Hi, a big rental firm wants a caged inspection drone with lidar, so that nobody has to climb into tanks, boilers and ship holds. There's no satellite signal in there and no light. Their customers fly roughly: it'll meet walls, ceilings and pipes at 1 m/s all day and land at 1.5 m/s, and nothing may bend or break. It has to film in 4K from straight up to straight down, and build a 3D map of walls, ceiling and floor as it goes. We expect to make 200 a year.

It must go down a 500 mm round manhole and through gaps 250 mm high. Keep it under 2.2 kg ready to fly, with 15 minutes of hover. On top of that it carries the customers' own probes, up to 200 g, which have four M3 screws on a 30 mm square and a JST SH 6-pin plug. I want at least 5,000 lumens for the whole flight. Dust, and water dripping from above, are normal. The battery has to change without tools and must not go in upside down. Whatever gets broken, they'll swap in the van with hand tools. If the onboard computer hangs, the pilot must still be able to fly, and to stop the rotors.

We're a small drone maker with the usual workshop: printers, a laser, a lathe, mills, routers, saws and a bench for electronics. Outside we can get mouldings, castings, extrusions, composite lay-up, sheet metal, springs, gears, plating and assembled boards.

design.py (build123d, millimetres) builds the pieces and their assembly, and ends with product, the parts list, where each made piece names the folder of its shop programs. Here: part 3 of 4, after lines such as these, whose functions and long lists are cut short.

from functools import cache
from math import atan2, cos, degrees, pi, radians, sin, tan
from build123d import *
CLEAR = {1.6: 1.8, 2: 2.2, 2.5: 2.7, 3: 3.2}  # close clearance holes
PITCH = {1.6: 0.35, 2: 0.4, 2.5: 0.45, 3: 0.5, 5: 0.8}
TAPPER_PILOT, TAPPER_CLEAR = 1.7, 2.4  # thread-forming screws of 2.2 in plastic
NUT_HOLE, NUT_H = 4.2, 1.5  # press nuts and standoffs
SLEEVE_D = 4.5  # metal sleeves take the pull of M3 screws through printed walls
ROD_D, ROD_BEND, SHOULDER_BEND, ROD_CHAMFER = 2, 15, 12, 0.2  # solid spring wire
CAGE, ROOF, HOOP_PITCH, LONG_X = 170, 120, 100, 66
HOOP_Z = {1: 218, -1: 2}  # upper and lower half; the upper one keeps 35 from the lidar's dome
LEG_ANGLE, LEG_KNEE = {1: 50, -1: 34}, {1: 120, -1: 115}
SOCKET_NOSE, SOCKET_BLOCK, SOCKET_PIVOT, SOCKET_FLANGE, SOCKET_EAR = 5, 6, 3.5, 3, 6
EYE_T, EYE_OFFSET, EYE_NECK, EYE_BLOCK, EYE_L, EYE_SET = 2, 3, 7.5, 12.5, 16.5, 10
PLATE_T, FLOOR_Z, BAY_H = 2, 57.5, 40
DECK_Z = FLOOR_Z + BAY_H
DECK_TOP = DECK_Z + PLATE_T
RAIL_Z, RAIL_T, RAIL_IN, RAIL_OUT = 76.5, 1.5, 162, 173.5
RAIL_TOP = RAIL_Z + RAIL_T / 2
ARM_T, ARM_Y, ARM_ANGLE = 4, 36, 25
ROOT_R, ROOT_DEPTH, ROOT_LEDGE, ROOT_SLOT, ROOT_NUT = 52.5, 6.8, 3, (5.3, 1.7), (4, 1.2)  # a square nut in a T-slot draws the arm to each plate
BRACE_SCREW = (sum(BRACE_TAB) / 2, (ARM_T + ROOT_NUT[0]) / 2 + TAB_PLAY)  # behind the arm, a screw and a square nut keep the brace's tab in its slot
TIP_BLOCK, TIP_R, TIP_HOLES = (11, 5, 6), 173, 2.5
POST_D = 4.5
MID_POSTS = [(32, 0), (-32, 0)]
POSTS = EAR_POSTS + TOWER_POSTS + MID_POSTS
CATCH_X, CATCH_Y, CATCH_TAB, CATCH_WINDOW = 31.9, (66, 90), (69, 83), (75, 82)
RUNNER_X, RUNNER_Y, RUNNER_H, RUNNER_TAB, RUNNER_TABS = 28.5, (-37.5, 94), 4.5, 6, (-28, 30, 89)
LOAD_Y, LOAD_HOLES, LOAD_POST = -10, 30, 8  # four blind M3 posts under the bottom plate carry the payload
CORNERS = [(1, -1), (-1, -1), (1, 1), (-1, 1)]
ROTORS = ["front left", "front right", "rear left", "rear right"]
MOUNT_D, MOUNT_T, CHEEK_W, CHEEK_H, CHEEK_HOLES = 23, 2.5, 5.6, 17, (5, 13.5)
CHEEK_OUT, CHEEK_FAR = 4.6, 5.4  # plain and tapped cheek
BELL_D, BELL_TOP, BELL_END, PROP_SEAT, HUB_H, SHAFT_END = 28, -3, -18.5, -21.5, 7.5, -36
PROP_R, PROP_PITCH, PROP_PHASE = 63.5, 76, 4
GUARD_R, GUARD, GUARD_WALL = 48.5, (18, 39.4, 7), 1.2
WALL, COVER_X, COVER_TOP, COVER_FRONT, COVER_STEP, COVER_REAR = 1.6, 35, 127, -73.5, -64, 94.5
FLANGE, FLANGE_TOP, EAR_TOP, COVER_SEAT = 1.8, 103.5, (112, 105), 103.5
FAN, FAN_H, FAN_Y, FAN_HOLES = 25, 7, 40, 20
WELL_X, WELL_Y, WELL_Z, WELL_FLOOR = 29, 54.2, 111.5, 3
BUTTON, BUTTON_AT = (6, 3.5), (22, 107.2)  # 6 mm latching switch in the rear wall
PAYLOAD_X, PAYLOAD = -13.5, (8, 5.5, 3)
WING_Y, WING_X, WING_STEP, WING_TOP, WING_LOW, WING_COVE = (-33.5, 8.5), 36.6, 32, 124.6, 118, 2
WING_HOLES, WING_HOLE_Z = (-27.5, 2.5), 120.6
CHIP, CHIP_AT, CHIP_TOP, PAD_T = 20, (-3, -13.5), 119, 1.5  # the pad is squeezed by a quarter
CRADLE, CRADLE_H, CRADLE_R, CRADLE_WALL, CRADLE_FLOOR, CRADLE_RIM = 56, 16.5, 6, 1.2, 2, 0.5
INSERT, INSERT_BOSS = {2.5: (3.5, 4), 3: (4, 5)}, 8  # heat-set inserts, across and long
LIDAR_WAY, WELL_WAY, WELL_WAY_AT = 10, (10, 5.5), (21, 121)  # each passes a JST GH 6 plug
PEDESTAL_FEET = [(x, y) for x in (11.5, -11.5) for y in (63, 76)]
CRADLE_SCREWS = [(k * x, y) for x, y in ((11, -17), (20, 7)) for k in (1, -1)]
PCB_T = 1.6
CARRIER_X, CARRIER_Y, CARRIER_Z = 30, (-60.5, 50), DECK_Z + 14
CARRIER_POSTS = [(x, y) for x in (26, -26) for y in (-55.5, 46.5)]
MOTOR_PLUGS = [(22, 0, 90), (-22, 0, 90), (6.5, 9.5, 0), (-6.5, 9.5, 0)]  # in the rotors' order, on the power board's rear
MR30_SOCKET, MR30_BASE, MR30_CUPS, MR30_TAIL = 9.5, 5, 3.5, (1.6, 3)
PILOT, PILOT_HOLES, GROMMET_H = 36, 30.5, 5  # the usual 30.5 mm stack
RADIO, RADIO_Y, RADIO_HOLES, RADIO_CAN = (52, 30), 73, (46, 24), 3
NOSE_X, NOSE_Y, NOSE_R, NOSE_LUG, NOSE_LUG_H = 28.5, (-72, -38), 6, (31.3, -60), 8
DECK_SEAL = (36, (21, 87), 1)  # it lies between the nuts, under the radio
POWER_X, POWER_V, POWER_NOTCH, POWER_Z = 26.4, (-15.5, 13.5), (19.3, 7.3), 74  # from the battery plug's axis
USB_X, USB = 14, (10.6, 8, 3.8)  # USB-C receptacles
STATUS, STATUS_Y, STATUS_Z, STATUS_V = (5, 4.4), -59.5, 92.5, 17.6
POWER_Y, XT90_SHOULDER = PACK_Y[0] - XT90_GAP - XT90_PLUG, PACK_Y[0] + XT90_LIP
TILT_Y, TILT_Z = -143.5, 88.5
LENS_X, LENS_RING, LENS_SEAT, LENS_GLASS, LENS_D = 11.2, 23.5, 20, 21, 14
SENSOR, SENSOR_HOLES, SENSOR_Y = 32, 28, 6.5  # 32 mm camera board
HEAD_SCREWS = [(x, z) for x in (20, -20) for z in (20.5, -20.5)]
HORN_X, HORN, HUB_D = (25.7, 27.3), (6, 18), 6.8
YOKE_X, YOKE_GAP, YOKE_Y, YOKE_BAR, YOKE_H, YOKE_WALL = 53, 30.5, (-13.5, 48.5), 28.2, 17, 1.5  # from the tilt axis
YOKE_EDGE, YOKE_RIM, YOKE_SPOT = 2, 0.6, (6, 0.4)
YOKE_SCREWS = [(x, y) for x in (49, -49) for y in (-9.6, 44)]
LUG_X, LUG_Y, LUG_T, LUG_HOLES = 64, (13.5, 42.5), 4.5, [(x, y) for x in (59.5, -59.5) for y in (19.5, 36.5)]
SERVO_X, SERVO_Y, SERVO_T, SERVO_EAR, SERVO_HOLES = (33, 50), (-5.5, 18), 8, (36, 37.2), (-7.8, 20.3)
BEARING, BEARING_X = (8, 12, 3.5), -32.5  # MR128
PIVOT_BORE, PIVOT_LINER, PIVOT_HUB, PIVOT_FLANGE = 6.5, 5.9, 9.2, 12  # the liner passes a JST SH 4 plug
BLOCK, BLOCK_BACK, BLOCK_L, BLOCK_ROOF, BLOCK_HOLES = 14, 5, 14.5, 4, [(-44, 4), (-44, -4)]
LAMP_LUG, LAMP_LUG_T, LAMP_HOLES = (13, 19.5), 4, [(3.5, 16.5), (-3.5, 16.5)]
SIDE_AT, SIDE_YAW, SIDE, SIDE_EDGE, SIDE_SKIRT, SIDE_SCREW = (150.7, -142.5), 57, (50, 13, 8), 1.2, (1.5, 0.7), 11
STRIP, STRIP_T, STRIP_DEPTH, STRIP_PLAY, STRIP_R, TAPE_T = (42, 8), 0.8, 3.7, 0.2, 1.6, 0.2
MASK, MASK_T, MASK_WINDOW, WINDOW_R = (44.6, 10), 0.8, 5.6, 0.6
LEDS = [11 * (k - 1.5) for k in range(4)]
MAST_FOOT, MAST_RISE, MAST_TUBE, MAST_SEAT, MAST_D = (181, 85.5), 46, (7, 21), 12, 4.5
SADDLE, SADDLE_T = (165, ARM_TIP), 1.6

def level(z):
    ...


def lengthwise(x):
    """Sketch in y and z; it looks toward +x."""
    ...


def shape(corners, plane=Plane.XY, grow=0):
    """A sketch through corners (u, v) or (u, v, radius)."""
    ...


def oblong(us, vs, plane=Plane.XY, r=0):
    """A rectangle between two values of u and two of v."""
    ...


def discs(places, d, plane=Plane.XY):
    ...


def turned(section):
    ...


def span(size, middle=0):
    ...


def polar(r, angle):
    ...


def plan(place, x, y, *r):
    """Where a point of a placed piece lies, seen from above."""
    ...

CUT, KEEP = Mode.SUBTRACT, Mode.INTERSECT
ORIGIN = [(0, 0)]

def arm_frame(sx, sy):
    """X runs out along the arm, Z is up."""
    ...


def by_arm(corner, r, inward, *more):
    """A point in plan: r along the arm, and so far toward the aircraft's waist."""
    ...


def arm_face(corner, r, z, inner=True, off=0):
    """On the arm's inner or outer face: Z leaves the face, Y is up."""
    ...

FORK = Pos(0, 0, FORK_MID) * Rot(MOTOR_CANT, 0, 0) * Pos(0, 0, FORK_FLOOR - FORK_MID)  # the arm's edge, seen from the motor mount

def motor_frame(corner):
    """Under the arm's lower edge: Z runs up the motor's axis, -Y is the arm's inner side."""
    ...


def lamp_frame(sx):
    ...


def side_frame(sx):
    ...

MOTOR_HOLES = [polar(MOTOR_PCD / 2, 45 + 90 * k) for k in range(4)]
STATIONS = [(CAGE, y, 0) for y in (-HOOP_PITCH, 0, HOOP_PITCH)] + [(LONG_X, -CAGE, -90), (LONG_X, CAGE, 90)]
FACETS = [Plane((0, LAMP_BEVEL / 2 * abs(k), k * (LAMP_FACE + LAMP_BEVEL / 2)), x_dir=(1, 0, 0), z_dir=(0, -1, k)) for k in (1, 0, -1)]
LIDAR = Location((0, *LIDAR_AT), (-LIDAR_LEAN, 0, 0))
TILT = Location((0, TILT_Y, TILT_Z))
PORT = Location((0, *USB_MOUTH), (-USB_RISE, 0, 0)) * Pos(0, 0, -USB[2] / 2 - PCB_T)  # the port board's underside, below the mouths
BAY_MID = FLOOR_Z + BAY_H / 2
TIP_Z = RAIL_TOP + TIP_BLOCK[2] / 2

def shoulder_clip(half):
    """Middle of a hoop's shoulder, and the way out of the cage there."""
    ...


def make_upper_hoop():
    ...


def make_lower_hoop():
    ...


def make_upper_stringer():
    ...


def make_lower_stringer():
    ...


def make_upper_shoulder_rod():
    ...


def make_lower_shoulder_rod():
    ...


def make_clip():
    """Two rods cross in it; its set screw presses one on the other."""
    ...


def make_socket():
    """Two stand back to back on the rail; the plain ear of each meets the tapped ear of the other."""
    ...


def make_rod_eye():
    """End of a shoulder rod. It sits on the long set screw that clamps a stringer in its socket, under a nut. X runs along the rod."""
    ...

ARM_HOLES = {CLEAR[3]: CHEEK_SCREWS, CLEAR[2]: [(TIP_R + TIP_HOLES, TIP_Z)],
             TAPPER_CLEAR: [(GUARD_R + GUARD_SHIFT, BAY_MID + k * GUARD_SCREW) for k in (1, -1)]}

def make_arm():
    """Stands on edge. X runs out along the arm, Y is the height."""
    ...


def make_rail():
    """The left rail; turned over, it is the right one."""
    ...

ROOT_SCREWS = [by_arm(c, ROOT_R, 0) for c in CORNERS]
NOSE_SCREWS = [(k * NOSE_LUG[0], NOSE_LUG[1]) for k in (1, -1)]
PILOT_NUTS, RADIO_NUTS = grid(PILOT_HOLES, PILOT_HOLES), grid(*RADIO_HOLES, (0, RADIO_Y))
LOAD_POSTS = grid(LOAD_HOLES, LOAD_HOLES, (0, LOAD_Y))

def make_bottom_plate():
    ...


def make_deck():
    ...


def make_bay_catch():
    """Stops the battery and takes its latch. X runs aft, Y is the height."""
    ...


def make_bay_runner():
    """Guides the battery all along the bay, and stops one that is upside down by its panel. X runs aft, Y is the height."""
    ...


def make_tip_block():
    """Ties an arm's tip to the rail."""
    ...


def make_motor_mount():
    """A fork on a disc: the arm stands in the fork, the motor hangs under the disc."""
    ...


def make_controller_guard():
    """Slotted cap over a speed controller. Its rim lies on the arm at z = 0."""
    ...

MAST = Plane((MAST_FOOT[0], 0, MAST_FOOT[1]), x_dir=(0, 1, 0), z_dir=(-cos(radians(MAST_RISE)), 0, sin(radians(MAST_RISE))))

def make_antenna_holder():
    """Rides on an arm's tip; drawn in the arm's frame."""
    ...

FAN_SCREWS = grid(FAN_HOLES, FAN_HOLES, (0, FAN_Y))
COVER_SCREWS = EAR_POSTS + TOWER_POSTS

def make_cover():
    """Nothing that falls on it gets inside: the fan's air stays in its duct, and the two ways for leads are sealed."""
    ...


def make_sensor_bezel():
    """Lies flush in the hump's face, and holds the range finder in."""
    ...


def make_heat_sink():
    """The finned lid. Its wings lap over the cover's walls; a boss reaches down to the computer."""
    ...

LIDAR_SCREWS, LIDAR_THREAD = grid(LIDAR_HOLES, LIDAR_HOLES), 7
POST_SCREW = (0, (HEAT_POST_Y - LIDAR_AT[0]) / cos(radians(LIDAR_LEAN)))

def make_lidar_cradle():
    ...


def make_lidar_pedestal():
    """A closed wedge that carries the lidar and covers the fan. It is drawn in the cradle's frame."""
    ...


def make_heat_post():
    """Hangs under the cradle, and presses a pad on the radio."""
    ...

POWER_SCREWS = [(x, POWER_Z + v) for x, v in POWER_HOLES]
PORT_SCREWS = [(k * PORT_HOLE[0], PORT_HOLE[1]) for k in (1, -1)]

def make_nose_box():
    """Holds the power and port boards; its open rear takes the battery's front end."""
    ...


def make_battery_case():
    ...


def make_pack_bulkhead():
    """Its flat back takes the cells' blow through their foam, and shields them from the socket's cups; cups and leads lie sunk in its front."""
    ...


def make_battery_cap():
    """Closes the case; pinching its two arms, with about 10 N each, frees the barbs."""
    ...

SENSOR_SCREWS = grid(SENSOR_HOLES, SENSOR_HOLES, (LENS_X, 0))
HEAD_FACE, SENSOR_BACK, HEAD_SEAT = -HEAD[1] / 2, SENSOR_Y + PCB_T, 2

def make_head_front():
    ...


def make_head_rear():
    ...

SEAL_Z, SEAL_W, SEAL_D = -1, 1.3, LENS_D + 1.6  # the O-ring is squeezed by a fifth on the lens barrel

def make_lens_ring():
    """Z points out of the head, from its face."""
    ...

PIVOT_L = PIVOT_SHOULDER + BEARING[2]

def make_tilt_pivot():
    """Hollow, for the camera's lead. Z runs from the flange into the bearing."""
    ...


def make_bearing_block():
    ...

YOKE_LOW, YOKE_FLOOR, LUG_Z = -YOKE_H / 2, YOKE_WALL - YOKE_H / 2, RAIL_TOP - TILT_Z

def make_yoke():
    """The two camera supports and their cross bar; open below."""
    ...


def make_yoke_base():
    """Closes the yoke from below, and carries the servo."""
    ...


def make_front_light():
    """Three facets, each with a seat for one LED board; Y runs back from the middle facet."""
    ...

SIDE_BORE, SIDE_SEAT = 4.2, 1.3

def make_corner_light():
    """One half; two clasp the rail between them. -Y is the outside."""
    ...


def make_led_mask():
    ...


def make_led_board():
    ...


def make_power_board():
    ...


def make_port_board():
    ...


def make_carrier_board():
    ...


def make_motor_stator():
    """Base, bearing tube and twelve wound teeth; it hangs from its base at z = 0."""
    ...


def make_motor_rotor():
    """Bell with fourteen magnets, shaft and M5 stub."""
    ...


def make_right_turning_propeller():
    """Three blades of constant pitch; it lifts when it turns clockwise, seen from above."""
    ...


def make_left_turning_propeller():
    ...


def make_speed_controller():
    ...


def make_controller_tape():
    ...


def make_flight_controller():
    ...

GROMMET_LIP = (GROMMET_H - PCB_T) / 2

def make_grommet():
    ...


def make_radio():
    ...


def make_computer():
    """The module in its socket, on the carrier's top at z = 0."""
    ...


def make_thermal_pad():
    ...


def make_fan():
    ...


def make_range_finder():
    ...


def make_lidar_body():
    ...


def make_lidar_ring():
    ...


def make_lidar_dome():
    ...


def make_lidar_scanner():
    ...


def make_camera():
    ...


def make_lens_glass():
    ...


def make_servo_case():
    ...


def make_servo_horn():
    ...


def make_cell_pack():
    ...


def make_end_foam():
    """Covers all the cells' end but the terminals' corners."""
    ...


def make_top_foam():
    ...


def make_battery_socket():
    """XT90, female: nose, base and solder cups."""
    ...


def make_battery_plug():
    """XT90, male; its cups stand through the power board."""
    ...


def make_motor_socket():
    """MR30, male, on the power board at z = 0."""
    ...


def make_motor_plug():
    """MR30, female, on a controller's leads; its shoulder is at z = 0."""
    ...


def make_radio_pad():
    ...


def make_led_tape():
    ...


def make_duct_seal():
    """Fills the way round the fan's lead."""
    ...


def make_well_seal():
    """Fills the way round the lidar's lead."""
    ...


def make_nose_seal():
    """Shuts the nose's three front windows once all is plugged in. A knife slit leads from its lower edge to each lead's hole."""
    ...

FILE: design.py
def make_deck_seal():
    """Shuts the deck's two rear windows, through which no lead passes."""
    wide, ys, thick = DECK_SEAL
    with BuildPart() as seal:
        extrude(oblong(span(wide), ys, level(DECK_TOP)), amount=thick)
    return seal.part


def make_usb_socket():
    """USB-C mouth, 8.34 x 2.56, in a sealing collar."""
    with BuildPart() as socket:
        extrude(oblong(span(USB[0]), (0, USB[2]), Plane.XZ, 0.6), amount=-USB[1])
        with BuildSketch(Plane.XZ):
            with Locations((0, USB[2] / 2)):
                SlotOverall(8.34, 2.56)
                Rectangle(6.7, 0.7, mode=CUT)
        extrude(amount=-6.2, mode=CUT)
    return socket.part


def make_safety_button():
    with BuildPart() as button:
        extrude(oblong(span(BUTTON[0]), span(BUTTON[0])), amount=-BUTTON[1])
        extrude(discs(ORIGIN, 3.5), amount=1.5)
    return button.part


def make_status_lens():
    with BuildPart() as lens:
        extrude(oblong(span(STATUS[0]), (0, STATUS[1]), Plane.YZ, 0.6), amount=-WALL - 3)
        extrude(shape([(0, STATUS[1]), (STATUS[1], 0), (STATUS[1], -1.8), (1, -1.8), (0, 0)], Plane.XZ), amount=1.5, both=True)  # down to the lamp
    return lens.part


def make_payload_socket():
    with BuildPart() as socket:
        extrude(oblong(span(PAYLOAD[0]), (0, PAYLOAD[2]), Plane.XZ), amount=-PAYLOAD[1])
        extrude(oblong(span(PAYLOAD[0] - 1.4), (0.6, PAYLOAD[2] - 0.6), Plane.XZ), amount=-3, mode=CUT)
    return socket.part


def make_antenna():
    r = MAST_D / 2
    return turned([(0, MAST_SEAT), (r, MAST_SEAT), (r, 31), (1.2, 32.5), (1.2, 40), (2.5, 41), (2.5, 65, 1.5), (0, 65)])


def make_led():
    with BuildPart() as led:
        with Locations((0, 0, 0.7)):
            Sphere(1.6)
        split(bisect_by=level(0.7))
        extrude(oblong(span(3.45), span(3.45)), amount=0.7)
    return led.part


def make_post():
    return turned([(0, 10), (1.5, 10), (1.5, 0), (POST_D / 2, 0), (POST_D / 2, BAY_H), (1.5, BAY_H), (1.5, BAY_H - 10), (0, BAY_H - 10)])


# ---------------------------------------------------------------- standard parts

def screw(name):
    standard, size = name.split()
    d, length = map(float, size.lstrip("M").split("x"))
    head, high, key = {("ISO4762", 2): (3.8, 2, 1.5), ("ISO4762", 3): (5.5, 3, 2.5), ("ISO7380", 2.5): (4.7, 1.4, 1.5), ("ISO7380", 3): (5.7, 1.65, 2),
                       ("ISO7045", 1.6): (3.2, 1.3, 1), ("TAPPING", 2.2): (4.2, 1.8, 1.2), ("ISO10642", 2.5): (5.6, 0, 1.5),
                       ("ISO4026", 2): (2, 0, 0.9)}[standard, d]
    crown = {"ISO4762": [(head / 2, 0), (head / 2, high)], "ISO10642": [(d / 2, (d - head) / 2), (head / 2, 0)], "ISO4026": [(d / 2, 0)]}
    domed = [(head / 2, 0), (head / 2, high * 0.3), (head * 0.4, high * 0.7), (head / 4, high)]
    tip = [(0.2, -length), (d / 2, 0.8 * d - length)] if standard == "TAPPING" else [(d * 0.38, -length), (d / 2, 0.12 * d - length)]
    with BuildPart() as part:
        revolve(shape([(0, -length), *tip, *[(d / 2, 0)] * bool(high), *crown.get(standard, domed), (0, high)], Plane.XZ), Axis.Z)
        with BuildSketch(level(high)):
            RegularPolygon(key / 2, 6, major_radius=False)
        extrude(amount=-d * 0.4, mode=CUT)
    return part.part


def press_nut(d):
    return turned([(d / 2, -0.9), (NUT_HOLE / 2, -0.9), (NUT_HOLE / 2, 0), (3.15, 0), (3.15, NUT_H), (d / 2, NUT_H)])


def tube(inside, outside, length):
    return turned([(inside / 2, 0), (outside / 2, 0), (outside / 2, length), (inside / 2, length)])


def insert(d):
    outside, length = INSERT[d]
    return turned([(d / 2, 0), (outside / 2, 0), (outside / 2, -length), (d / 2, -length)])


def hexagon_nut(d, flats, high):
    with BuildPart() as nut:
        with BuildSketch():
            RegularPolygon(flats / 2, 6, major_radius=False)
        extrude(amount=high)
        extrude(discs(ORIGIN, d), amount=high, mode=CUT)
    return nut.part


def make_root_nut():
    with BuildPart() as nut:
        extrude(oblong(span(ROOT_NUT[0]), span(ROOT_NUT[0])), amount=ROOT_NUT[1])
        extrude(discs(ORIGIN, 2), amount=ROOT_NUT[1], mode=CUT)
    return nut.part


PROP_NUT_H, LOAD_THREAD = 6.2, LOAD_POST - 1.5


def make_propeller_nut():
    with BuildPart() as nut:
        add(hexagon_nut(5, 8, 4.7))
        revolve(shape([(2.5, 0), (5.25, 0), (5.25, 0.9), (3.75, 1.6), (3.75, 4.7), (3.2, PROP_NUT_H), (2.5, PROP_NUT_H)], Plane.XZ), Axis.Z)
    return nut.part


def make_payload_post():
    """Its knurled shank is shut, and ends at z = 0, flush with the bay's floor."""
    shank, body = NUT_HOLE / 2 + 0.04, 2.75
    return turned([(0, 0), (shank, 0), (shank, PLATE_T), (body, PLATE_T), (body, LOAD_POST), (1.5, LOAD_POST), (1.5, LOAD_POST - LOAD_THREAD), (0, LOAD_POST - LOAD_THREAD)])


def make_lens_seal():
    with BuildPart() as seal:
        Torus(LENS_D / 2 + 0.5, 0.5)
    return seal.part


# ---------------------------------------------------------------- where every copy stands

FLIP = Rot(180, 0, 0)
AFT, NOSEWARD = Rot(-90, 0, 0), Rot(90, 0, 0)  # turn Z toward the tail, and toward the nose
SIDES = (1, -1)
HOOPS = (-HOOP_PITCH, 0, HOOP_PITCH)
MASTS = [(1, -1), (-1, 1)]
HAND = {c: -c[0] * c[1] for c in CORNERS}
LOW_RAIL = RAIL_Z - RAIL_T / 2


def ups(places, z, turn=Location()):
    return [Pos(x, y, z) * turn for x, y in places]

def clips(half):
    at, out = shoulder_clip(half)
    roof = [Location(Plane((sx * LONG_X, y, HOOP_Z[half]), x_dir=(1, 0, 0), z_dir=(0, 0, half))) for sx in SIDES for y in HOOPS]
    return roof + [Location(Plane((sx * at.X, y, at.Z), x_dir=(out.Z, 0, -sx * out.X), z_dir=(sx * out.X, 0, out.Z))) for sx in SIDES for y in HOOPS]


def sockets(sx):
    """Upper and lower socket at each of one rail's five stations."""
    stations = [Location((sx * x, y, RAIL_Z), (0, 0, a if sx > 0 else 180 - a)) for x, y, a in STATIONS]
    return [s * turn * Pos(0, 0, RAIL_T / 2) for turn in (Location(), FLIP) for s in stations]


def rod_eyes(half):
    c, s = polar(1, half * LEG_ANGLE[half])
    return [Location(Plane((sx * LONG_X, sy * (CAGE + SOCKET_NOSE), RAIL_Z + half * (RAIL_T / 2 + SOCKET_PIVOT)), x_dir=(sx * c, 0, s), z_dir=(0, sy, 0)))
            for sx in SIDES for sy in (-1, 1)]


MOTORS = [motor_frame(c) * Pos(0, 0, -MOUNT_T) for c in CORNERS]
HUBS = [m * Location((0, 0, PROP_SEAT), (0, 0, PROP_PHASE if HAND[c] < 0 else 180 - PROP_PHASE)) for m, c in zip(MOTORS, CORNERS)]
SOCKETS = sockets(1) + sockets(-1)
CLIPS, EYES_AT = clips(1) + clips(-1), rod_eyes(1) + rod_eyes(-1)
CORNER_LIGHTS = [side_frame(sx) * turn * Pos(0, 0, RAIL_T / 2) for sx in SIDES for turn in (Location(), Rot(0, 180, 0))]
LAMP_FACES = [lamp_frame(sx) * Location(f) for sx in SIDES for f in FACETS] + [p * Pos(0, 0, SIDE[2]) for p in CORNER_LIGHTS]
STRIPS = [p * Pos(0, 0, TAPE_T - STRIP_DEPTH) for p in LAMP_FACES]
LENS = TILT * Pos(LENS_X, HEAD_FACE, 0) * NOSEWARD
BEARING_AT = TILT * Location((BEARING_X, 0, 0), (0, -90, 0))
POWER_AT = Pos(0, POWER_Y, POWER_Z) * NOSEWARD
MOTOR_SOCKETS = [POWER_AT * Location((x, v, 0), (0, 0, turn)) * FLIP for x, v, turn in MOTOR_PLUGS]
NUT_TOP = DECK_TOP + NUT_H
RAIL_NUTS = [(x, y + TILT_Y) for x, y in LUG_HOLES]
HERE = [Location()]

AT = {
    "Bottom plate": [Pos(0, 0, FLOOR_Z - PLATE_T)], "Deck": [Pos(0, 0, DECK_Z)], "Deck seal": HERE,
    "Arm": [arm_frame(*c) * NOSEWARD * Pos(0, 0, -ARM_T / 2) for c in CORNERS],
    "Rail": [Pos(0, 0, LOW_RAIL), Location((0, 0, RAIL_TOP), (0, 180, 0))],
    "Bay catch": [Location(lengthwise(sx * CATCH_X - PLATE_T / 2)) for sx in SIDES],
    "Bay runner": [Location(lengthwise(sx * RUNNER_X - PLATE_T / 2)) for sx in SIDES], "Payload post": ups(LOAD_POSTS, FLOOR_Z, FLIP),
    "Root screw": ups(ROOT_SCREWS, FLOOR_Z - PLATE_T, FLIP) + ups(ROOT_SCREWS, DECK_TOP),
    "Root nut": [arm_frame(*c) * Pos(ROOT_R, 0, z) for z in (FLOOR_Z + ROOT_LEDGE, DECK_Z - ROOT_LEDGE - ROOT_NUT[1]) for c in CORNERS],
    "Post": ups(POSTS, FLOOR_Z), "Post screw": ups(POSTS, FLOOR_Z - PLATE_T, FLIP) + ups(MID_POSTS, DECK_TOP),
    "Tip block": [arm_frame(*c) * Pos(TIP_R, HAND[c] * (ARM_T + TIP_BLOCK[1]) / 2, TIP_Z) for c in CORNERS],
    "Tip screw": [arm_face(c, TIP_R + TIP_HOLES, TIP_Z, False) for c in CORNERS if c not in MASTS],
    "Holder screw": [arm_face(c, TIP_R + TIP_HOLES, TIP_Z, False, SADDLE_T) for c in MASTS],
    "Rail screw": ups([by_arm(c, TIP_R - TIP_HOLES, (ARM_T + TIP_BLOCK[1]) / 2) for c in CORNERS], LOW_RAIL, FLIP),
    "Brace screw": ups([by_arm(c, *BRACE_SCREW) for c in CORNERS[:2]], RAIL_TOP),
    "Brace nut": [arm_frame(*c) * Pos(BRACE_SCREW[0], HAND[c] * BRACE_SCREW[1], LOW_RAIL - ROOT_NUT[1]) for c in CORNERS[:2]],
    "Antenna holder": [arm_frame(*c) for c in MASTS], "Antenna": [arm_frame(*c) * Location(MAST) for c in MASTS],
    "Controller tape": [arm_face(c, GUARD_R, BAY_MID) for c in CORNERS], "Speed controller": [arm_face(c, GUARD_R, BAY_MID, off=TAPE_T) for c in CORNERS],
    "Controller guard": [arm_face(c, GUARD_R, BAY_MID) * Rot(0, 0, 180 * (HAND[c] > 0)) for c in CORNERS],
    "Guard screw": [arm_face(c, r, z, False) for c in CORNERS for r, z in ARM_HOLES[TAPPER_CLEAR]],
    "Motor mount": [motor_frame(c) for c in CORNERS], "Motor stator": MOTORS, "Motor rotor": MOTORS,
    "Motor screw": [motor_frame(c) * Pos(x, y, 0) for c in CORNERS for x, y in MOTOR_HOLES],
    "Cheek screw": [motor_frame(c) * Pos(0, -CHEEK_OUT, h) * NOSEWARD for c in CORNERS for h in CHEEK_HOLES],
    "Left-turning propeller": [p for p, c in zip(HUBS, CORNERS) if HAND[c] > 0], "Right-turning propeller": [p for p, c in zip(HUBS, CORNERS) if HAND[c] < 0],
    "Propeller nut": [p * Pos(0, 0, -HUB_H) * FLIP for p in HUBS],
    "Socket": SOCKETS, "Socket screw": [p * Pos(0, SOCKET_EAR, SOCKET_FLANGE) for p in SOCKETS],
    "Socket set screw": [p * Location((ROD_D / 2 + 3, 0, SOCKET_PIVOT), (0, 90, 0)) for k, p in enumerate(SOCKETS) if k % 5 < 3],
    "Upper hoop": [Pos(0, y, RAIL_Z) for y in HOOPS], "Lower hoop": [Pos(0, y, RAIL_Z) for y in HOOPS],
    "Upper stringer": [Pos(sx * LONG_X, 0, RAIL_Z) for sx in SIDES], "Lower stringer": [Pos(sx * LONG_X, 0, RAIL_Z) for sx in SIDES],
    "Upper shoulder rod": [Location((0, 0, RAIL_Z), (0, 0, a)) for a in (0, 180)], "Lower shoulder rod": [Location((0, 0, RAIL_Z), (0, 0, a)) for a in (0, 180)],
    "Clip": CLIPS, "Clip screw": [p * Pos(0, 0, -1.5 * ROD_D - 3) * FLIP for p in CLIPS],
    "Rod eye": EYES_AT, "Eye screw": [p * Pos(0, 0, ROD_D / 2 + 8 - SOCKET_NOSE) for p in EYES_AT], "Eye nut": [p * Pos(0, 0, EYE_T) for p in EYES_AT],
    "Eye set screw": [p * Pos(EYE_SET, 0, ROD_D / 2 + 3 - EYE_OFFSET) for p in EYES_AT],
    "Nose box": HERE, "Nose seal": HERE, "Nose screw": ups(NOSE_SCREWS, FLOOR_Z - PLATE_T, FLIP),
    "Power board": [POWER_AT], "Battery plug": HERE, "Power screw": [Pos(x, POWER_Y, z) * AFT for x, z in POWER_SCREWS],
    "Motor socket": MOTOR_SOCKETS, "Motor plug": [p * Pos(0, 0, MR30_SOCKET) for p in MOTOR_SOCKETS],
    "Port board": [PORT], "Port screw": [PORT * p for p in ups(PORT_SCREWS, PCB_T)],
    "USB socket": [PORT * Pos(sx * USB_X, 0, PCB_T) for sx in SIDES], "Status lens": [Pos(WALL - NOSE_X, STATUS_Y, STATUS_Z)],
    "Safety button": [Pos(BUTTON_AT[0], COVER_REAR, BUTTON_AT[1]) * AFT],
    "Pilot nut": ups(PILOT_NUTS, DECK_TOP), "Radio nut": ups(RADIO_NUTS, DECK_TOP), "Carrier post": ups(CARRIER_POSTS, DECK_Z),
    "Flight controller": [Pos(0, 0, NUT_TOP + GROMMET_LIP)], "Grommet": ups(PILOT_NUTS, NUT_TOP), "Pilot screw": ups(PILOT_NUTS, NUT_TOP + GROMMET_H),
    "Radio": [Pos(0, RADIO_Y, NUT_TOP)], "Radio screw": ups(RADIO_NUTS, NUT_TOP + PCB_T),
    "Carrier board": [Pos(0, 0, CARRIER_Z)], "Computer": [Pos(0, 0, CARRIER_Z + PCB_T)], "Carrier screw": ups(CARRIER_POSTS, CARRIER_Z + PCB_T),
    "Cover": HERE, "Cover screw": ups(COVER_SCREWS, COVER_SEAT), "Cover sleeve": ups(COVER_SCREWS, DECK_TOP), "Sensor bezel": HERE, "Range finder": HERE,
    "Payload socket": [Pos(PAYLOAD_X, COVER_FRONT - FLANGE - 0.2, DECK_TOP + 0.1)],
    "Duct seal": HERE, "Well seal": HERE, "Heat sink": HERE, "Thermal pad": [Pos(*CHIP_AT, CHIP_TOP)],
    "Sink screw": [Location((sx * WING_X, y, WING_HOLE_Z), (0, sx * 90, 0)) for sx in SIDES for y in WING_HOLES],
    "Fan": [Pos(0, FAN_Y, COVER_TOP)], "Fan screw": ups(FAN_SCREWS, COVER_TOP + FAN_H - 3),
    "Lidar pedestal": [LIDAR], "Pedestal screw": ups(PEDESTAL_FEET, WELL_Z - WELL_FLOOR - 0.5, FLIP), "Pedestal washer": ups(PEDESTAL_FEET, WELL_Z - WELL_FLOOR, FLIP),
    "Pedestal sleeve": ups(PEDESTAL_FEET, WELL_Z - WELL_FLOOR), "Radio pad": HERE, "Heat post": HERE,
    "Foot insert": ups(PEDESTAL_FEET, WELL_Z, FLIP), "Cradle insert": [LIDAR * p for p in ups(CRADLE_SCREWS, 0)],
    "Lidar cradle": [LIDAR], "Cradle screw": [LIDAR * p for p in ups(CRADLE_SCREWS + [POST_SCREW], CRADLE_FLOOR - 0.05)],
    "Lidar bush": [LIDAR * Pos(0, 0, -WALL)], "Lidar": [LIDAR], "Lidar screw": [LIDAR * p for p in ups(LIDAR_SCREWS, 0, FLIP)],
    "Battery case": HERE, "Battery cap": HERE, "Cell pack": HERE, "Battery socket": HERE, "Pack bulkhead": HERE, "End foam": HERE, "Top foam": HERE,
    "Tilt": [TILT], "Yoke screw": [TILT * p for p in ups(YOKE_SCREWS, YOKE_LOW, FLIP)],
    "Lug screw": ups(RAIL_NUTS, RAIL_TOP + LUG_T), "Rail nut": ups(RAIL_NUTS, LOW_RAIL, FLIP),
    "Servo screw": [TILT * Location((SERVO_EAR[0], y, 0), (0, -90, 0)) for y in SERVO_HOLES],
    "Block screw": [TILT * p for p in ups(BLOCK_HOLES, YOKE_H / 2 - YOKE_SPOT[1])], "Bearing": [BEARING_AT],
    "Tilt pivot": [TILT * Location((-HORN_X[0], 0, 0), (0, -90, 0))],
    "Head screw": [TILT * Pos(x, HEAD_SEAT, z) * AFT for x, z in HEAD_SCREWS],
    "Camera screw": [TILT * Pos(x, SENSOR_Y, z) * NOSEWARD for x, z in SENSOR_SCREWS],
    "Lens": [LENS], "Lens seal": [LENS * Pos(0, 0, SEAL_Z)],
    "Front light": [lamp_frame(sx) for sx in SIDES], "Corner light": CORNER_LIGHTS,
    "Light screw": ups([plan(lamp_frame(sx), *p) for sx in SIDES for p in LAMP_HOLES], LOW_RAIL, FLIP),
    "Corner screw": [p * Pos(SIDE_SCREW, 0, SIDE_SEAT) for p in CORNER_LIGHTS],
    "LED tape": [p * Pos(0, 0, -TAPE_T) for p in STRIPS], "LED board": STRIPS, "LED": [p * Pos(x, 0, STRIP_T) for p in STRIPS for x in LEDS],
    "LED screw": [p * Pos(0, 0, STRIP_T) for p in STRIPS], "LED mask": [p * Pos(0, 0, -MASK_T) for p in LAMP_FACES],
}


def placed(name, piece):
    return [place * piece for place in AT[name]]


if __name__ == "__main__":
    m2x6, m2x8, m2_set, m25x5, m25x8, m3x8 = (screw(n) for n in ("ISO4762 M2x6", "ISO4762 M2x8", "ISO4026 M2x3", "ISO7380 M2.5x5", "ISO7380 M2.5x8", "ISO7380 M3x8"))
    short_tapper, long_tapper = screw("TAPPING 2.2x6.5"), screw("TAPPING 2.2x9.5")
    assembly = Compound(children=[
        *placed("Bottom plate", make_bottom_plate()),  # Bottom plate
        *placed("Deck", make_deck()),  # Deck
        *placed("Deck seal", make_deck_seal()),  # Deck seal
        *placed("Arm", make_arm()),  # Arm
        *placed("Rail", make_rail()),  # Rail
        *placed("Bay catch", make_bay_catch()),  # Bay catch
        *placed("Bay runner", make_bay_runner()),  # Bay runner
        *placed("Payload post", make_payload_post()),  # Payload post
        *placed("Root screw", m2x8),  # Root screw
        *placed("Root nut", make_root_nut()),  # Root nut
        *placed("Post", make_post()),  # Post
        *placed("Post screw", m3x8),  # Post screw
        *placed("Tip block", make_tip_block()),  # Tip block
        *placed("Tip screw", m2x8),  # Tip screw
        *placed("Holder screw", screw("ISO4762 M2x10")),  # Holder screw
        *placed("Rail screw", m2x6),  # Rail screw
        *placed("Brace screw", m2x6),  # Brace screw
        *placed("Brace nut", make_root_nut()),  # Brace nut
        *placed("Antenna holder", make_antenna_holder()),  # Antenna holder
        *placed("Antenna", make_antenna()),  # Antenna
        *placed("Controller tape", make_controller_tape()),  # Controller tape
        *placed("Speed controller", make_speed_controller()),  # Speed controller
        *placed("Controller guard", make_controller_guard()),  # Controller guard
        *placed("Guard screw", long_tapper),  # Guard screw
        *placed("Motor mount", make_motor_mount()),  # Motor mount
        *placed("Motor stator", make_motor_stator()),  # Motor stator
        *placed("Motor rotor", make_motor_rotor()),  # Motor rotor
        *placed("Motor screw", screw("ISO4762 M3x6")),  # Motor screw
        *placed("Cheek screw", screw("ISO7380 M2.5x10")),  # Cheek screw
        *placed("Left-turning propeller", make_left_turning_propeller()),  # Left-turning propeller
        *placed("Right-turning propeller", make_right_turning_propeller()),  # Right-turning propeller
        *placed("Propeller nut", make_propeller_nut()),  # Propeller nut
        *placed("Socket", make_socket()),  # Socket
        *placed("Socket screw", m2x8),  # Socket screw
        *placed("Socket set screw", m2_set),  # Socket set screw
        *placed("Upper hoop", make_upper_hoop()),  # Upper hoop
        *placed("Lower hoop", make_lower_hoop()),  # Lower hoop
        *placed("Upper stringer", make_upper_stringer()),  # Upper stringer
        *placed("Lower stringer", make_lower_stringer()),  # Lower stringer
        *placed("Upper shoulder rod", make_upper_shoulder_rod()),  # Upper shoulder rod
        *placed("Lower shoulder rod", make_lower_shoulder_rod()),  # Lower shoulder rod
        *placed("Clip", make_clip()),  # Clip
        *placed("Clip screw", m2_set),  # Clip screw
        *placed("Rod eye", make_rod_eye()),  # Rod eye
        *placed("Eye screw", screw("ISO4026 M2x8")),  # Eye screw
        *placed("Eye nut", hexagon_nut(2, 4, 1.6)),  # Eye nut
        *placed("Eye set screw", m2_set),  # Eye set screw
        *placed("Nose box", make_nose_box()),  # Nose box
        *placed("Nose seal", make_nose_seal()),  # Nose seal
        *placed("Nose screw", short_tapper),  # Nose screw
        *placed("Power board", make_power_board()),  # Power board
        *placed("Battery plug", make_battery_plug()),  # Battery plug
        *placed("Motor socket", make_motor_socket()),  # Motor socket
        *placed("Motor plug", make_motor_plug()),  # Motor plug
        *placed("Power screw", short_tapper),  # Power screw
        *placed("Port board", make_port_board()),  # Port board
        *placed("Port screw", short_tapper),  # Port screw
        *placed("USB socket", make_usb_socket()),  # USB socket
        *placed("Safety button", make_safety_button()),  # Safety button
        *placed("Status lens", make_status_lens()),  # Status lens
        *placed("Pilot nut", press_nut(3)),  # Pilot nut
        *placed("Radio nut", press_nut(2.5)),  # Radio nut
        *placed("Carrier post", tube(2.5, NUT_HOLE, CARRIER_Z - DECK_Z)),  # Carrier post
        *placed("Flight controller", make_flight_controller()),  # Flight controller
        *placed("Grommet", make_grommet()),  # Grommet
        *placed("Pilot screw", m3x8),  # Pilot screw
        *placed("Radio", make_radio()),  # Radio
        *placed("Radio screw", m25x5),  # Radio screw
        *placed("Carrier board", make_carrier_board()),  # Carrier board
        *placed("Computer", make_computer()),  # Computer
        *placed("Carrier screw", m25x8),  # Carrier screw
        *placed("Cover", make_cover()),  # Cover
        *placed("Cover screw", screw("ISO4762 M3x12")),  # Cover screw
        *placed("Cover sleeve", tube(CLEAR[3], SLEEVE_D, COVER_SEAT - DECK_TOP)),  # Cover sleeve
        *placed("Duct seal", make_duct_seal()),  # Duct seal
        *placed("Well seal", make_well_seal()),  # Well seal
        *placed("Sensor bezel", make_sensor_bezel()),  # Sensor bezel
        *placed("Range finder", make_range_finder()),  # Range finder
        *placed("Payload socket", make_payload_socket()),  # Payload socket
        *placed("Heat sink", make_heat_sink()),  # Heat sink
        *placed("Thermal pad", make_thermal_pad()),  # Thermal pad
        *placed("Sink screw", short_tapper),  # Sink screw
        *placed("Fan", make_fan()),  # Fan
        *placed("Fan screw", long_tapper),  # Fan screw
        *placed("Lidar pedestal", make_lidar_pedestal()),  # Lidar pedestal
        *placed("Pedestal screw", m3x8),  # Pedestal screw
        *placed("Pedestal washer", tube(CLEAR[3], 7, 0.5)),  # Pedestal washer
        *placed("Pedestal sleeve", tube(CLEAR[3], SLEEVE_D, WELL_FLOOR)),  # Pedestal sleeve
        *placed("Foot insert", insert(3)),  # Foot insert
        *placed("Cradle insert", insert(2.5)),  # Cradle insert
        *placed("Heat post", make_heat_post()),  # Heat post
        *placed("Radio pad", make_radio_pad()),  # Radio pad
        *placed("Lidar cradle", make_lidar_cradle()),  # Lidar cradle
        *placed("Cradle screw", screw("ISO10642 M2.5x6")),  # Cradle screw
        *placed("Lidar bush", tube(LIDAR_WAY - 3, LIDAR_WAY + 0.3, WALL + CRADLE_FLOOR)),  # Lidar bush
        *placed("Lidar", make_lidar_body()),  # Lidar body
        *placed("Lidar", make_lidar_ring()),  # Lidar ring
        *placed("Lidar", make_lidar_dome()),  # Lidar dome
        *placed("Lidar", make_lidar_scanner()),  # Lidar scanner
        *placed("Lidar screw", m25x8),  # Lidar screw
        *placed("Battery case", make_battery_case()),  # Battery case
        *placed("Battery cap", make_battery_cap()),  # Battery cap
        *placed("Cell pack", make_cell_pack()),  # Cell pack
        *placed("Pack bulkhead", make_pack_bulkhead()),  # Pack bulkhead
        *placed("End foam", make_end_foam()),  # End foam
        *placed("Top foam", make_top_foam()),  # Top foam
        *placed("Battery socket", make_battery_socket()),  # Battery socket
        *placed("Tilt", make_yoke()),  # Yoke
        *placed("Tilt", make_yoke_base()),  # Yoke base
        *placed("Yoke screw", short_tapper),  # Yoke screw
        *placed("Lug screw", m25x8),  # Lug screw
        *placed("Rail nut", press_nut(2.5)),  # Rail nut
        *placed("Tilt", make_servo_case()),  # Servo case
        *placed("Tilt", make_servo_horn()),  # Servo horn
        *placed("Servo screw", short_tapper),  # Servo screw
        *placed("Tilt", make_bearing_block()),  # Bearing block
        *placed("Block screw", m25x5),  # Block screw
        *placed("Bearing", tube(BEARING[0], 9.9, BEARING[2])),  # Inner ring
        *placed("Bearing", tube(10, BEARING[1], BEARING[2])),  # Outer ring
        *placed("Tilt pivot", make_tilt_pivot()),  # Tilt pivot
        *placed("Tilt pivot", tube(PIVOT_LINER, PIVOT_BORE - 0.04, PIVOT_L)),  # Pivot liner
        *placed("Tilt", make_head_front()),  # Head front
        *placed("Tilt", make_head_rear()),  # Head rear
        *placed("Head screw", short_tapper),  # Head screw
        *placed("Tilt", make_camera()),  # Camera
        *placed("Camera screw", short_tapper),  # Camera screw
        *placed("Lens", make_lens_ring()),  # Lens ring
        *placed("Lens", make_lens_glass()),  # Lens glass
        *placed("Lens seal", make_lens_seal()),  # Lens seal
        *placed("Front light", make_front_light()),  # Front light
        *placed("Corner light", make_corner_light()),  # Corner light
        *placed("Light screw", m2x6),  # Light screw
        *placed("Corner screw", m2x6),  # Corner screw
        *placed("LED tape", make_led_tape()),  # LED tape
        *placed("LED board", make_led_board()),  # LED board
        *placed("LED", make_led()),  # LED
        *placed("LED screw", screw("ISO7045 M1.6x4")),  # LED screw
        *placed("LED mask", make_led_mask()),  # LED mask
    ])

    def copies(name, *numbers):
        """Names of some copies of a piece, or of all."""
        return [f"{name}-{n}" for n in numbers or range(1, len(AT.get(name, HERE)) + 1)]

    def point(place, x=0, y=0, z=0):
        return [round(v, 3) for v in (place * Pos(x, y, z)).position]

    def way(place, x=0, y=0, z=1):
        return [round(v, 5) for v in (place * Pos(x, y, z)).position - place.position]

    def thread(d, start, end, male=False):
        return {"male": male, "d": d, "pitch": PITCH[d], "from": start, "to": end}

    def made(material, finish, **more):
        return {"material": material, "finish": finish, **more}

    def unit(name, finish, grams, material="ABS", **more):
        return {"bought": name, "finish": finish, "grams": grams, "material": material, **more}

    ALU, HARD_ALU, BLACK, CARBON, SHELL = "aluminium 6061-T6", "aluminium 7075-T6", "#2a2b2d anodised", "#343638 plastic", "#28292b plastic"
    STEEL = "mild steel S235"
    MOTOR = "brushless outrunner motor 2308, 1500 rpm/V, 6S, 18 A peak, with two ball bearings"
    SCANNER = "dome lidar, 360 by 59 degrees, with its brushless scan motor, 9 to 27 V, 6.5 W, 905 nm class 1"
    SERVO = "digital metal-gear micro servo with horn, 8 mm case, 210 degrees, 5 V, 0.25 N m"
    own = {
        **{n: made("phenolic laminate", CARBON) for n in ("Bottom plate", "Deck", "Arm", "Bay catch", "Bay runner")},
        "Rail": made(HARD_ALU, "#343638 anodised"), "Clip": made(HARD_ALU, BLACK), "Lidar pedestal": made("ASA", "#1c1d1f plastic"),
        **{f"{h} {n}": made("stainless spring steel 301", "#36383a blackened steel") for h in ("Upper", "Lower") for n in ("hoop", "stringer", "shoulder rod")},
        **{n: made("ASA", SHELL) for n in ("Cover", "Sensor bezel", "Nose box", "Controller guard", "Antenna holder", "Yoke", "Yoke base")},
        **{n: made("ASA", "#e8541c plastic") for n in ("Head front", "Head rear")},
        **{n: made("ABS", "#45474a plastic") for n in ("Battery case", "Battery cap", "Pack bulkhead")},
        **{n: made("FR4", "green") for n in ("Power board", "Carrier board")}, "Port board": made("FR4", "black"), "LED board": made("FR4", "white"),  # all with a conformal coat
        **{n: made(ALU, BLACK) for n in ("Socket", "Rod eye", "Tip block", "Motor mount", "Bearing block", "Front light", "Corner light")},
        "Heat sink": made(ALU, "#4a4c50 anodised"), "Lidar cradle": made(ALU, "#55575a anodised"), "LED mask": made("aluminium 5052-H32", "#5c5e62 anodised"),
        "Tilt pivot": made(HARD_ALU, "aluminium"), "Lens ring": made(ALU, "aluminium"), "Heat post": made(ALU, "aluminium"),
    }
    standard = {
        "ISO4762 M2x6": ["Rail screw", "Brace screw", "Light screw", "Corner screw"], "ISO4762 M2x8": ["Tip screw", "Socket screw", "Root screw"],
        "ISO4762 M2x10": ["Holder screw"], "ISO4762 M3x12": ["Cover screw"], "ISO7045 M1.6x4": ["LED screw"], "ISO10642 M2.5x6": ["Cradle screw"],
        "ISO7380 M2.5x5": ["Radio screw", "Block screw"], "ISO7380 M2.5x8": ["Carrier screw", "Lidar screw", "Lug screw"],
        "ISO7380 M3x8": ["Post screw", "Pilot screw", "Pedestal screw"],
        "ISO4026 M2x3": ["Socket set screw", "Eye set screw", "Clip screw"], "ISO4026 M2x8": ["Eye screw"],
        "ISO4032 M2": ["Eye nut"], "ISO7089 M3": ["Pedestal washer"],
        "TAPPING 2.2x6.5": ["Nose screw", "Power screw", "Port screw", "Sink screw", "Yoke screw", "Servo screw", "Head screw", "Camera screw"],
        "TAPPING 2.2x9.5": ["Guard screw", "Fan screw"], "CLINCH M3": ["Pilot nut"], "CLINCH M2.5": ["Radio nut", "Rail nut"],
        "STANDOFF M2.5x14": ["Carrier post"],
    }
    bought = {
        **{n: {"bought": size, "finish": "blackened steel"} for size, names in standard.items() for n in names},
        "Foot insert": {"bought": "INSERT M3x5"}, "Cradle insert": {"bought": "INSERT M2.5x4"},
        "Motor screw": {"bought": "ISO4762 M3x6", "finish": "brass"}, "Cheek screw": {"bought": "ISO7380 M2.5x10", "finish": "brass"},  # gold-coloured steel
        "Propeller nut": unit("flanged aluminium lock nut M5 with nylon insert", "#2f7fd0 paint", 0.6, ALU, threads=[thread(5, [0, 0, 0], [0, 0, PROP_NUT_H])]),
        **{n: unit("square nut DIN 562 M2", "blackened steel", 0.12, STEEL, threads=[thread(2, [0, 0, 0], [0, 0, ROOT_NUT[1]])]) for n in ("Root nut", "Brace nut")},
        "Payload post": unit("blind broaching standoff M3 x 8, knurled shank", "blackened steel", 1, STEEL, threads=[thread(3, [0, 0, LOAD_POST], [0, 0, LOAD_POST - LOAD_THREAD])]),
        "Cover sleeve": unit("knurled brass compression limiter M3, 4 long", "brass", 0.27, "brass C360"),
        "Pedestal sleeve": unit("knurled brass compression limiter M3, 3 long", "brass", 0.2, "brass C360"),
        **{n: unit("shielded ball bearing MR128, 8 x 12 x 3.5", "steel", 0.5, "bearing steel 100Cr6") for n in ("Inner ring", "Outer ring")},
        "Lens seal": {"bought": "ORING 14x1"},
        "Post": unit("round aluminium spacer M3 x 40, 4.5 across", "#55575a paint", 1.3, ALU, threads=[thread(3, [0, 0, 0], [0, 0, 10]), thread(3, [0, 0, BAY_H], [0, 0, BAY_H - 10])]),
        "Motor stator": unit(MOTOR, "#2e2f31 paint", 21, ALU, threads=[thread(3, [x, y, 0], [x, y, -4.4]) for x, y in MOTOR_HOLES]),
        "Motor rotor": unit(MOTOR, "#47484b paint", 17, ALU, threads=[thread(5, [0, 0, PROP_SEAT - 6], [0, 0, SHAFT_END], True)]),
        "Left-turning propeller": unit("propeller 5 x 3 inch, three blades, CCW", "#b9babd plastic", 3.6, "PC"),
        "Right-turning propeller": unit("propeller 5 x 3 inch, three blades, CW", "#b9babd plastic", 3.6, "PC"),
        "Speed controller": unit("brushless speed controller 35 A, 6S, DShot, with capacitor", "black plastic", 5),
        "Flight controller": unit("flight controller 30.5 mm with its own 6S regulator, 3.3 V logic, inertial unit, barometer and compass", "black plastic", 8),
        "Grommet": unit("silicone damping grommet M3", "#3060c0 rubber", 0.1, "silicone"),
        "Lidar bush": unit("split rubber cable bush, 7 inside, for a 10 mm hole", "black rubber", 0.2, "rubber"),
        **{n: unit("polyurethane sealant", "black rubber", grams, "TPU") for n, grams in (("Duct seal", 0.03), ("Well seal", 0.1))},
        "Nose seal": unit("self-adhesive closed-cell foam tape 25 x 2", "black rubber", 0.3, "foam"),
        "Deck seal": unit("self-adhesive closed-cell foam sheet, 1 thick", "black rubber", 0.3, "foam"),
        "Pivot liner": unit("nylon sleeve 5.9 x 6.5", "white plastic", 0.1, "PA6"),
        "LED tape": unit("insulating double-sided thermal tape 8 x 0.2, 1.5 W/mK", "white rubber", 0.12, "silicone"),
        "Controller tape": unit("insulating double-sided thermal tape 15 x 0.2, 1.5 W/mK", "white rubber", 0.15, "silicone"),
        "Radio": unit("video and control radio module 2.4 and 5.8 GHz, 12 V, 4 W, with SPI, SBUS and an open-drain stop output", "aluminium", 16, ALU),
        "Radio pad": unit("soft thermal pad 10 x 15 x 2, 6 W/mK", "#8fa8c8 rubber", 0.75, "silicone"),
        "Antenna": unit("dipole antenna 2.4 and 5.8 GHz with coaxial lead", "#3a3b3d plastic", 2),
        "Computer": unit("six-core computer module with eMMC (Jetson Xavier NX) in its 260-pin SO-DIMM socket, 5 V, 10 W", "black plastic", 26),
        "Thermal pad": unit("soft thermal pad 20 x 20 x 2, 6 W/mK", "#8fa8c8 rubber", 2, "silicone"),
        "Fan": unit("fan 25 x 25 x 7, 5 V 0.5 W", "black plastic", 4),
        "Range finder": unit("two-lens laser range finder, 5 V, UART", "#3b302e plastic", 4),
        "Payload socket": unit("JST SH 6-pin socket on a lead", "white plastic", 0.3, "PA6"),
        "USB socket": unit("USB-C receptacle, sealed", "#2424c8 plastic", 0.8, "PA6"),  # USB 3 in the product, wired for USB 2
        "Safety button": unit("sealed latching push switch 6 x 6 x 5 on a lead, 30 V 0.1 A", "black plastic", 0.3),

        "Status lens": unit("red light pipe 5 x 4.4", "#c01818 plastic", 0.1, "PC"),
        "Battery plug": unit("XT90 plug for boards, 90 A", "#e8c020 plastic", 6.5, "PA6"), "Battery socket": unit("XT90-S anti-spark socket, 90 A", "#e8c020 plastic", 7, "PA6"),
        "Motor socket": unit("MR30 three-pole socket for boards, 30 A", "#e8c020 plastic", 1, "PA6"), "Motor plug": unit("MR30 three-pole plug, 30 A", "#e8c020 plastic", 1.1, "PA6"),
        "Cell pack": unit("6S lithium HV pouch pack 23.1 V 6500 mAh with 80 A fuse, protection board, balancer and thermistor", "#9aa0a8 plastic", 564),
        "End foam": unit("double-sided firm foam tape 50 x 4", "black rubber", 1, "foam"), "Top foam": unit("self-adhesive soft foam tape 50 x 3", "black rubber", 1, "foam"),
        "Lidar body": unit(SCANNER, "#3c3e40 paint", 125, ALU, threads=[thread(2.5, [x, y, CRADLE_FLOOR], [x, y, CRADLE_FLOOR + LIDAR_THREAD]) for x, y in LIDAR_SCREWS]),
        "Lidar ring": unit(SCANNER, "#85878a paint", 12, ALU), "Lidar dome": unit(SCANNER, "#3414c8 plastic", 8, "PC"), "Lidar scanner": unit(SCANNER, "clear", 30, "glass"),
        "Servo case": unit(SERVO, "black plastic", 7.5), "Servo horn": unit(SERVO, "aluminium", 1, ALU),
        "Camera": unit("4K camera module, 32 mm board, M12 lens f/1.8, USB, 5 V 1.5 W", "#30343c plastic", 14),
        "Lens glass": unit("dome cover glass, 21 across, 1.3 thick", "clear", 1.3, "glass"),
        "LED": unit("white power LED 3535, 3 V 0.7 A at most, 250 lm at 0.55 A", "#e6e650 plastic", 0.05, "PC"),
    }

    # Order of assembly
    UP, DOWN, FORE, BACK = [0, 0, 1], [0, 0, -1], [0, -1, 0], [0, 1, 0]

    def put(names, side=None, travel=20):
        return {"put": [names] if isinstance(names, str) else names, **({"from": side, "travel": travel} if side else {})}

    def drive(name, *numbers, travel=14, at=None):
        """Steps that bring copies in along their own axes; those that lie alike go in together."""
        places, steps = AT[at or name], {}
        for n in numbers or range(1, len(places) + 1):
            steps.setdefault(tuple(way(places[n - 1])), []).append(f"{name}-{n}")
        return [put(names, list(side), travel) for side, names in steps.items()]

    def group(name, steps, side=None, travel=60, path=None):
        return [{"group": name, "steps": steps}, {"put": ["@" + name], "path": path} if path else put("@" + name, side, travel)]

    def arm_steps(n):
        """Motor, controller and the leads with their plug are soldered together on the arm, before the guard goes on."""
        c, m = CORNERS[n - 1], MOTORS[n - 1]
        inward = way(arm_face(c, 0, 0))
        motor = [put(f"Motor mount-{n}"), put([f"Motor stator-{n}", f"Motor rotor-{n}"], way(m, z=-1)), *drive("Motor screw", *range(4 * n - 3, 4 * n + 1), travel=25)]
        steps = [put(f"Arm-{n}"), put(copies("Root nut", n, n + 4), inward), *group(f"motor {n}", motor, way(m * FORK, z=-1), 30), *drive("Cheek screw", 2 * n - 1, 2 * n),
                 *[put(f"{piece}-{n}", inward) for piece in ("Controller tape", "Speed controller", "Controller guard")], *drive("Guard screw", 2 * n - 1, 2 * n), put(f"Tip block-{n}", inward)]
        if c not in MASTS:
            return steps + drive("Tip screw", n - 1)
        k = MASTS.index(c) + 1
        return steps + [put(f"Antenna holder-{k}", UP), *drive("Holder screw", k), *drive("Antenna", k)]

    def side_steps(n):
        """Each arm is pushed home against its lobe while the screws of its tip block are tightened."""
        stations = range(10 * n - 9, 10 * n + 1)
        inward = way(arm_face(CORNERS[n - 1], 0, 0))
        return [put(f"Rail-{n}"), *drive("Rail nut", 2 * n - 1, 2 * n), *group(f"arm {n}", arm_steps(n), path=[[18 * v for v in inward], [0, 0, 70]]),
                *group(f"arm {n + 2}", arm_steps(n + 2), UP, 70), *drive("Rail screw", n, n + 2), put(f"Brace nut-{n}", inward), *drive("Brace screw", n),
                *drive("Socket", *stations), *drive("Socket screw", *stations)]

    def strip_steps(n):
        """The board's lead goes through the slot or channel first, with its plug."""
        board = [put(f"LED board-{n}"), *drive("LED", *range(4 * n - 3, 4 * n + 1)), put(f"LED tape-{n}", way(STRIPS[n - 1], z=-1))]
        return [*group(f"LED strip {n}", board, way(STRIPS[n - 1]), 12), *drive("LED screw", n), *drive("LED mask", n)]

    def cage_steps(half):
        """A form grips the three hoops by their middles, with their feet free. Each long rod, loose in the hand, takes its three clips one by one round its bends;
        then it rides with them onto the three hoops' feet and up to its place, like a rung. A stringer slides aside for the rod eyes.
        A gauge plate, whose ten bores stand as the sockets do, holds the feet while the screws are set."""
        name, first, eye = ("Upper", 0, 0) if half > 0 else ("Lower", 12, 4)
        steps = [put(copies(f"{name} hoop"))]
        for k, rod in enumerate(copies(f"{name} stringer") + copies(f"{name} shoulder rod")):
            rung, three = f"{name.lower()} rung {k + 1}", copies("Clip", *range(first + 3 * k + 1, first + 3 * k + 4))
            steps += [{"group": rung, "steps": [put(rod), {"put": three, "along": rod}]}, {"put": ["@" + rung], "along": f"{name} hoop-2"}]
        steps += [{**put(f"Rod eye-{eye + k + 1}", way(EYES_AT[eye + k], -1, 0, 0), 12), "aside": {f"{name} stringer-{k // 2 + 1}": [0, 5 - k % 2 * 10, 0]}} for k in range(4)]
        return steps + drive("Clip screw", *range(first + 1, first + 13)) + drive("Eye set screw", *range(eye + 1, eye + 5))

    lidar_parts = [f"Lidar {n}-1" for n in ("body", "ring", "dome", "scanner")]
    order = [
        put("Bottom plate-1"), put(copies("Payload post"), DOWN), put(copies("Bay runner"), UP), put(copies("Post"), UP), *drive("Post screw", *range(1, 9)), put(copies("Bay catch"), UP),
        # The feed, drive and port leads are plugged into their boards before these go into the nose.
        *group("nose", [put("Nose box-1"), *group("power board", [put("Power board-1"), put(["Battery plug-1"] + copies("Motor socket"), BACK)], BACK, 30), *drive("Power screw"),
                        *group("port board", [put("Port board-1"), put(copies("USB socket"), way(PORT))], way(PORT), 20), *drive("Port screw"), put("Status lens-1", UP)], UP),
        *drive("Nose screw"), *group("left side", side_steps(1), UP, 70), *group("right side", side_steps(2), UP, 70), *drive("Root screw", 1, 2, 3, 4), *drive("Motor plug", 1, 2),
        *group("deck", [put("Deck-1"), put(copies("Pilot nut") + copies("Radio nut"), UP), put(copies("Carrier post"), DOWN), put("Deck seal-1", UP)], UP, 30), *drive("Post screw", 9, 10),
        *drive("Root screw", 5, 6, 7, 8), *drive("Motor plug", 3, 4),  # the rear plugs go down through the deck's window
        *group("flight controller", [put("Flight controller-1"), put(copies("Grommet"), UP)], UP, 20), *drive("Pilot screw"), put("Radio-1", UP), *drive("Radio screw"),
        # All the carrier's sockets are on its top. The cover's five leads are long enough to be plugged in while it is held 60 above its seat.
        *group("carrier", [put("Carrier board-1"), put("Computer-1", UP)], UP, 20), *drive("Carrier screw"),
        *group("top", [put("Cover-1"), put(copies("Cover sleeve") + copies("Pedestal sleeve"), DOWN),
                       put("Range finder-1", FORE), put("Sensor bezel-1", FORE), put("Payload socket-1", FORE), *drive("Safety button"),
                       *group("lid", [put("Heat sink-1"), put("Thermal pad-1", DOWN)], UP, 30), *drive("Sink screw"), put("Fan-1", UP), *drive("Fan screw"),
                       *group("lidar", [put("Lidar cradle-1"), put("Heat post-1", DOWN), *drive("Cradle screw", 5),
                                        *group("pedestal", [put("Lidar pedestal-1"), *drive("Foot insert"), *drive("Cradle insert")], DOWN), *drive("Cradle screw", 1, 2, 3, 4),
                                        *drive("Lidar bush"), put(lidar_parts, way(LIDAR), 30), *drive("Lidar screw")], UP),
                       *drive("Pedestal washer"), *drive("Pedestal screw"), put("Radio pad-1", DOWN), {"put": ["Duct seal-1", "Well seal-1"], "in_place": "poured"}], UP),
        *drive("Cover screw", travel=35),
    ]
    # Camera, servo and lights plug into the nose's front from outside.
    order += [*group("camera", [
        put("Yoke base-1"), put(["Servo case-1", "Servo horn-1"], UP), *drive("Servo screw"),
        *group("idler", [put("Bearing block-1"), put(["Inner ring-1", "Outer ring-1"], [1, 0, 0]), put("Tilt pivot-1", [1, 0, 0]), put("Pivot liner-1", [1, 0, 0])], UP, 20),
        put("Yoke-1", UP, 30), *drive("Yoke screw"), *drive("Block screw"),
        *group("rear of the head", [put("Head rear-1"), {"put": ["Camera-1"], "path": [[-3.2, 0, 0], [0, -30, 0]]}, *drive("Camera screw", travel=30)], path=[[0, 10, 0], [0, 0, 50]]),
        *group("front of the head", [put("Head front-1"), put("Lens ring-1", FORE), put("Lens seal-1", FORE), put("Lens glass-1", FORE)], FORE, 30),
        *drive("Head screw", travel=25)], path=[[0, 0, 2], [0, -40, 30]]), *drive("Lug screw")]
    for n in (1, 2):
        order += [*group(f"front light {n}", [put(f"Front light-{n}"), *[s for k in range(3 * n - 2, 3 * n + 1) for s in strip_steps(k)]], way(AT["Front light"][n - 1], 0, -1, 0), 30),
                  *drive("Light screw", 2 * n - 1, 2 * n)]
    order += [*drive("Corner light"), *drive("Corner screw"), *[s for k in range(7, 11) for s in strip_steps(k)], put("Nose seal-1", FORE, 10)]
    propellers = ["Left-turning propeller-1", "Right-turning propeller-1", "Right-turning propeller-2", "Left-turning propeller-2"]
    order += [put(p, way(m, z=-1)) for p, m in zip(propellers, MOTORS)] + drive("Propeller nut")
    order += [*group("upper cage", cage_steps(1), UP, 130), *group("lower cage", cage_steps(-1), DOWN, 90), *drive("Socket set screw"), *drive("Eye screw"), *drive("Eye nut")]
    # On the bench, the socket's two leads are laid in the bulkhead's front, soldered to the terminals and sleeved; all this then goes into the case as one, socket first.
    cells = [put("Cell pack-1"), put("End foam-1", FORE), put("Top foam-1", UP), put("Pack bulkhead-1", FORE), put("Battery socket-1", FORE)]
    order += group("battery", [put("Battery case-1"), *group("wired cells", cells, BACK, 185), put("Battery cap-1", BACK, 55)], BACK, 230)

    # In the laminate deck the nuts and posts are of the knurled, broaching kind
    joins = [[n, "Deck-1", "press"] for name in ("Pilot nut", "Radio nut", "Carrier post") for n in copies(name)]
    joins += [[f"Rail nut-{n}", f"Rail-{(n + 1) // 2}", "press"] for n in range(1, 5)]
    joins += [[f"Controller tape-{n}", f"{piece}-{n}", "glue"] for n in range(1, 5) for piece in ("Arm", "Speed controller")]
    joins += [[f"Antenna-{n}", f"Antenna holder-{n}", "glue"] for n in (1, 2)]
    joins += [[f"LED-{n}", f"LED board-{(n + 3) // 4}", "solder"] for n in range(1, 41)]
    # Masks are bonded with silicone that bears 200 C, and that a blade parts for a repair.
    joins += [[f"{piece}-{n}", f"Front light-{(n + 2) // 3}" if n < 7 else f"Corner light-{n - 6}", "glue"] for n in range(1, 11) for piece in ("LED mask", "LED tape")]
    joins += [[f"LED tape-{n}", f"LED board-{n}", "glue"] for n in range(1, 11)]
    joins += [[n, "Bottom plate-1", "press"] for n in copies("Payload post")] + [[n, "Bottom plate-1", "glue"] for n in copies("Bay runner")]
    joins += [[n, "Cover-1", "press"] for n in copies("Cover sleeve") + copies("Pedestal sleeve")] + [[n, "Cell pack-1", "glue"] for n in copies("End foam") + copies("Top foam")]
    joins += [[n, "Power board-1", "solder"] for n in copies("Motor socket")] + [[f"Motor plug-{n}", f"Motor socket-{n}", "press"] for n in range(1, 5)]
    joins += [[n, "Port board-1", "solder"] for n in copies("USB socket")] + [["Safety button-1", "Cover-1", "glue"], ["Status lens-1", "Nose box-1", "glue"]]
    joins += [[n, "Lidar pedestal-1", "press"] for n in copies("Foot insert") + copies("Cradle insert")]
    # Lid and pedestal are bedded on the cover in silicone before they are screwed down, and so is the heat post in its window.
    joins += [[n, "Cover-1", "glue"] for n in ("Heat sink-1", "Lidar pedestal-1", "Heat post-1", "Duct seal-1", "Well seal-1")] + [["Nose seal-1", "Nose box-1", "glue"], ["Deck seal-1", "Deck-1", "glue"]]
    joins += [["Computer-1", "Carrier board-1", "solder"],  # only the socket is soldered; the module plugs into it
              ["Thermal pad-1", "Heat sink-1", "glue"], ["Radio pad-1", "Heat post-1", "glue"],  # they cling by their own tack
              ["Battery cap-1", "Bay catch-1", "snap"], ["Battery cap-1", "Bay catch-2", "snap"],  # pinched, the pack slides out aft; it stands with the frame
              ["Battery plug-1", "Power board-1", "solder"], ["Pivot liner-1", "Tilt pivot-1", "glue"],
              ["Sensor bezel-1", "Cover-1", "glue"], ["Payload socket-1", "Cover-1", "glue"], ["Pack bulkhead-1", "Battery case-1", "glue"], ["Pack bulkhead-1", "End foam-1", "glue"],
              ["Battery cap-1", "Battery case-1", "glue"], ["Lidar bush-1", "Lidar pedestal-1", "press"], ["Outer ring-1", "Bearing block-1", "press"], ["Inner ring-1", "Tilt pivot-1", "press"],
              ["Lens ring-1", "Head front-1", "glue"], ["Lens glass-1", "Lens ring-1", "glue"]]

    head = ["Head front-1", "Head rear-1", "Camera-1", "Lens ring-1", "Lens glass-1", "Lens seal-1", "Servo horn-1", "Tilt pivot-1", "Pivot liner-1", "Inner ring-1"]
    rotors = [f"{n} rotor" for n in ROTORS]
    spin = lambda turns: {r: HAND[c] * 360 * turns for r, c in zip(rotors, CORNERS)} | {"scanner": 360 * turns}
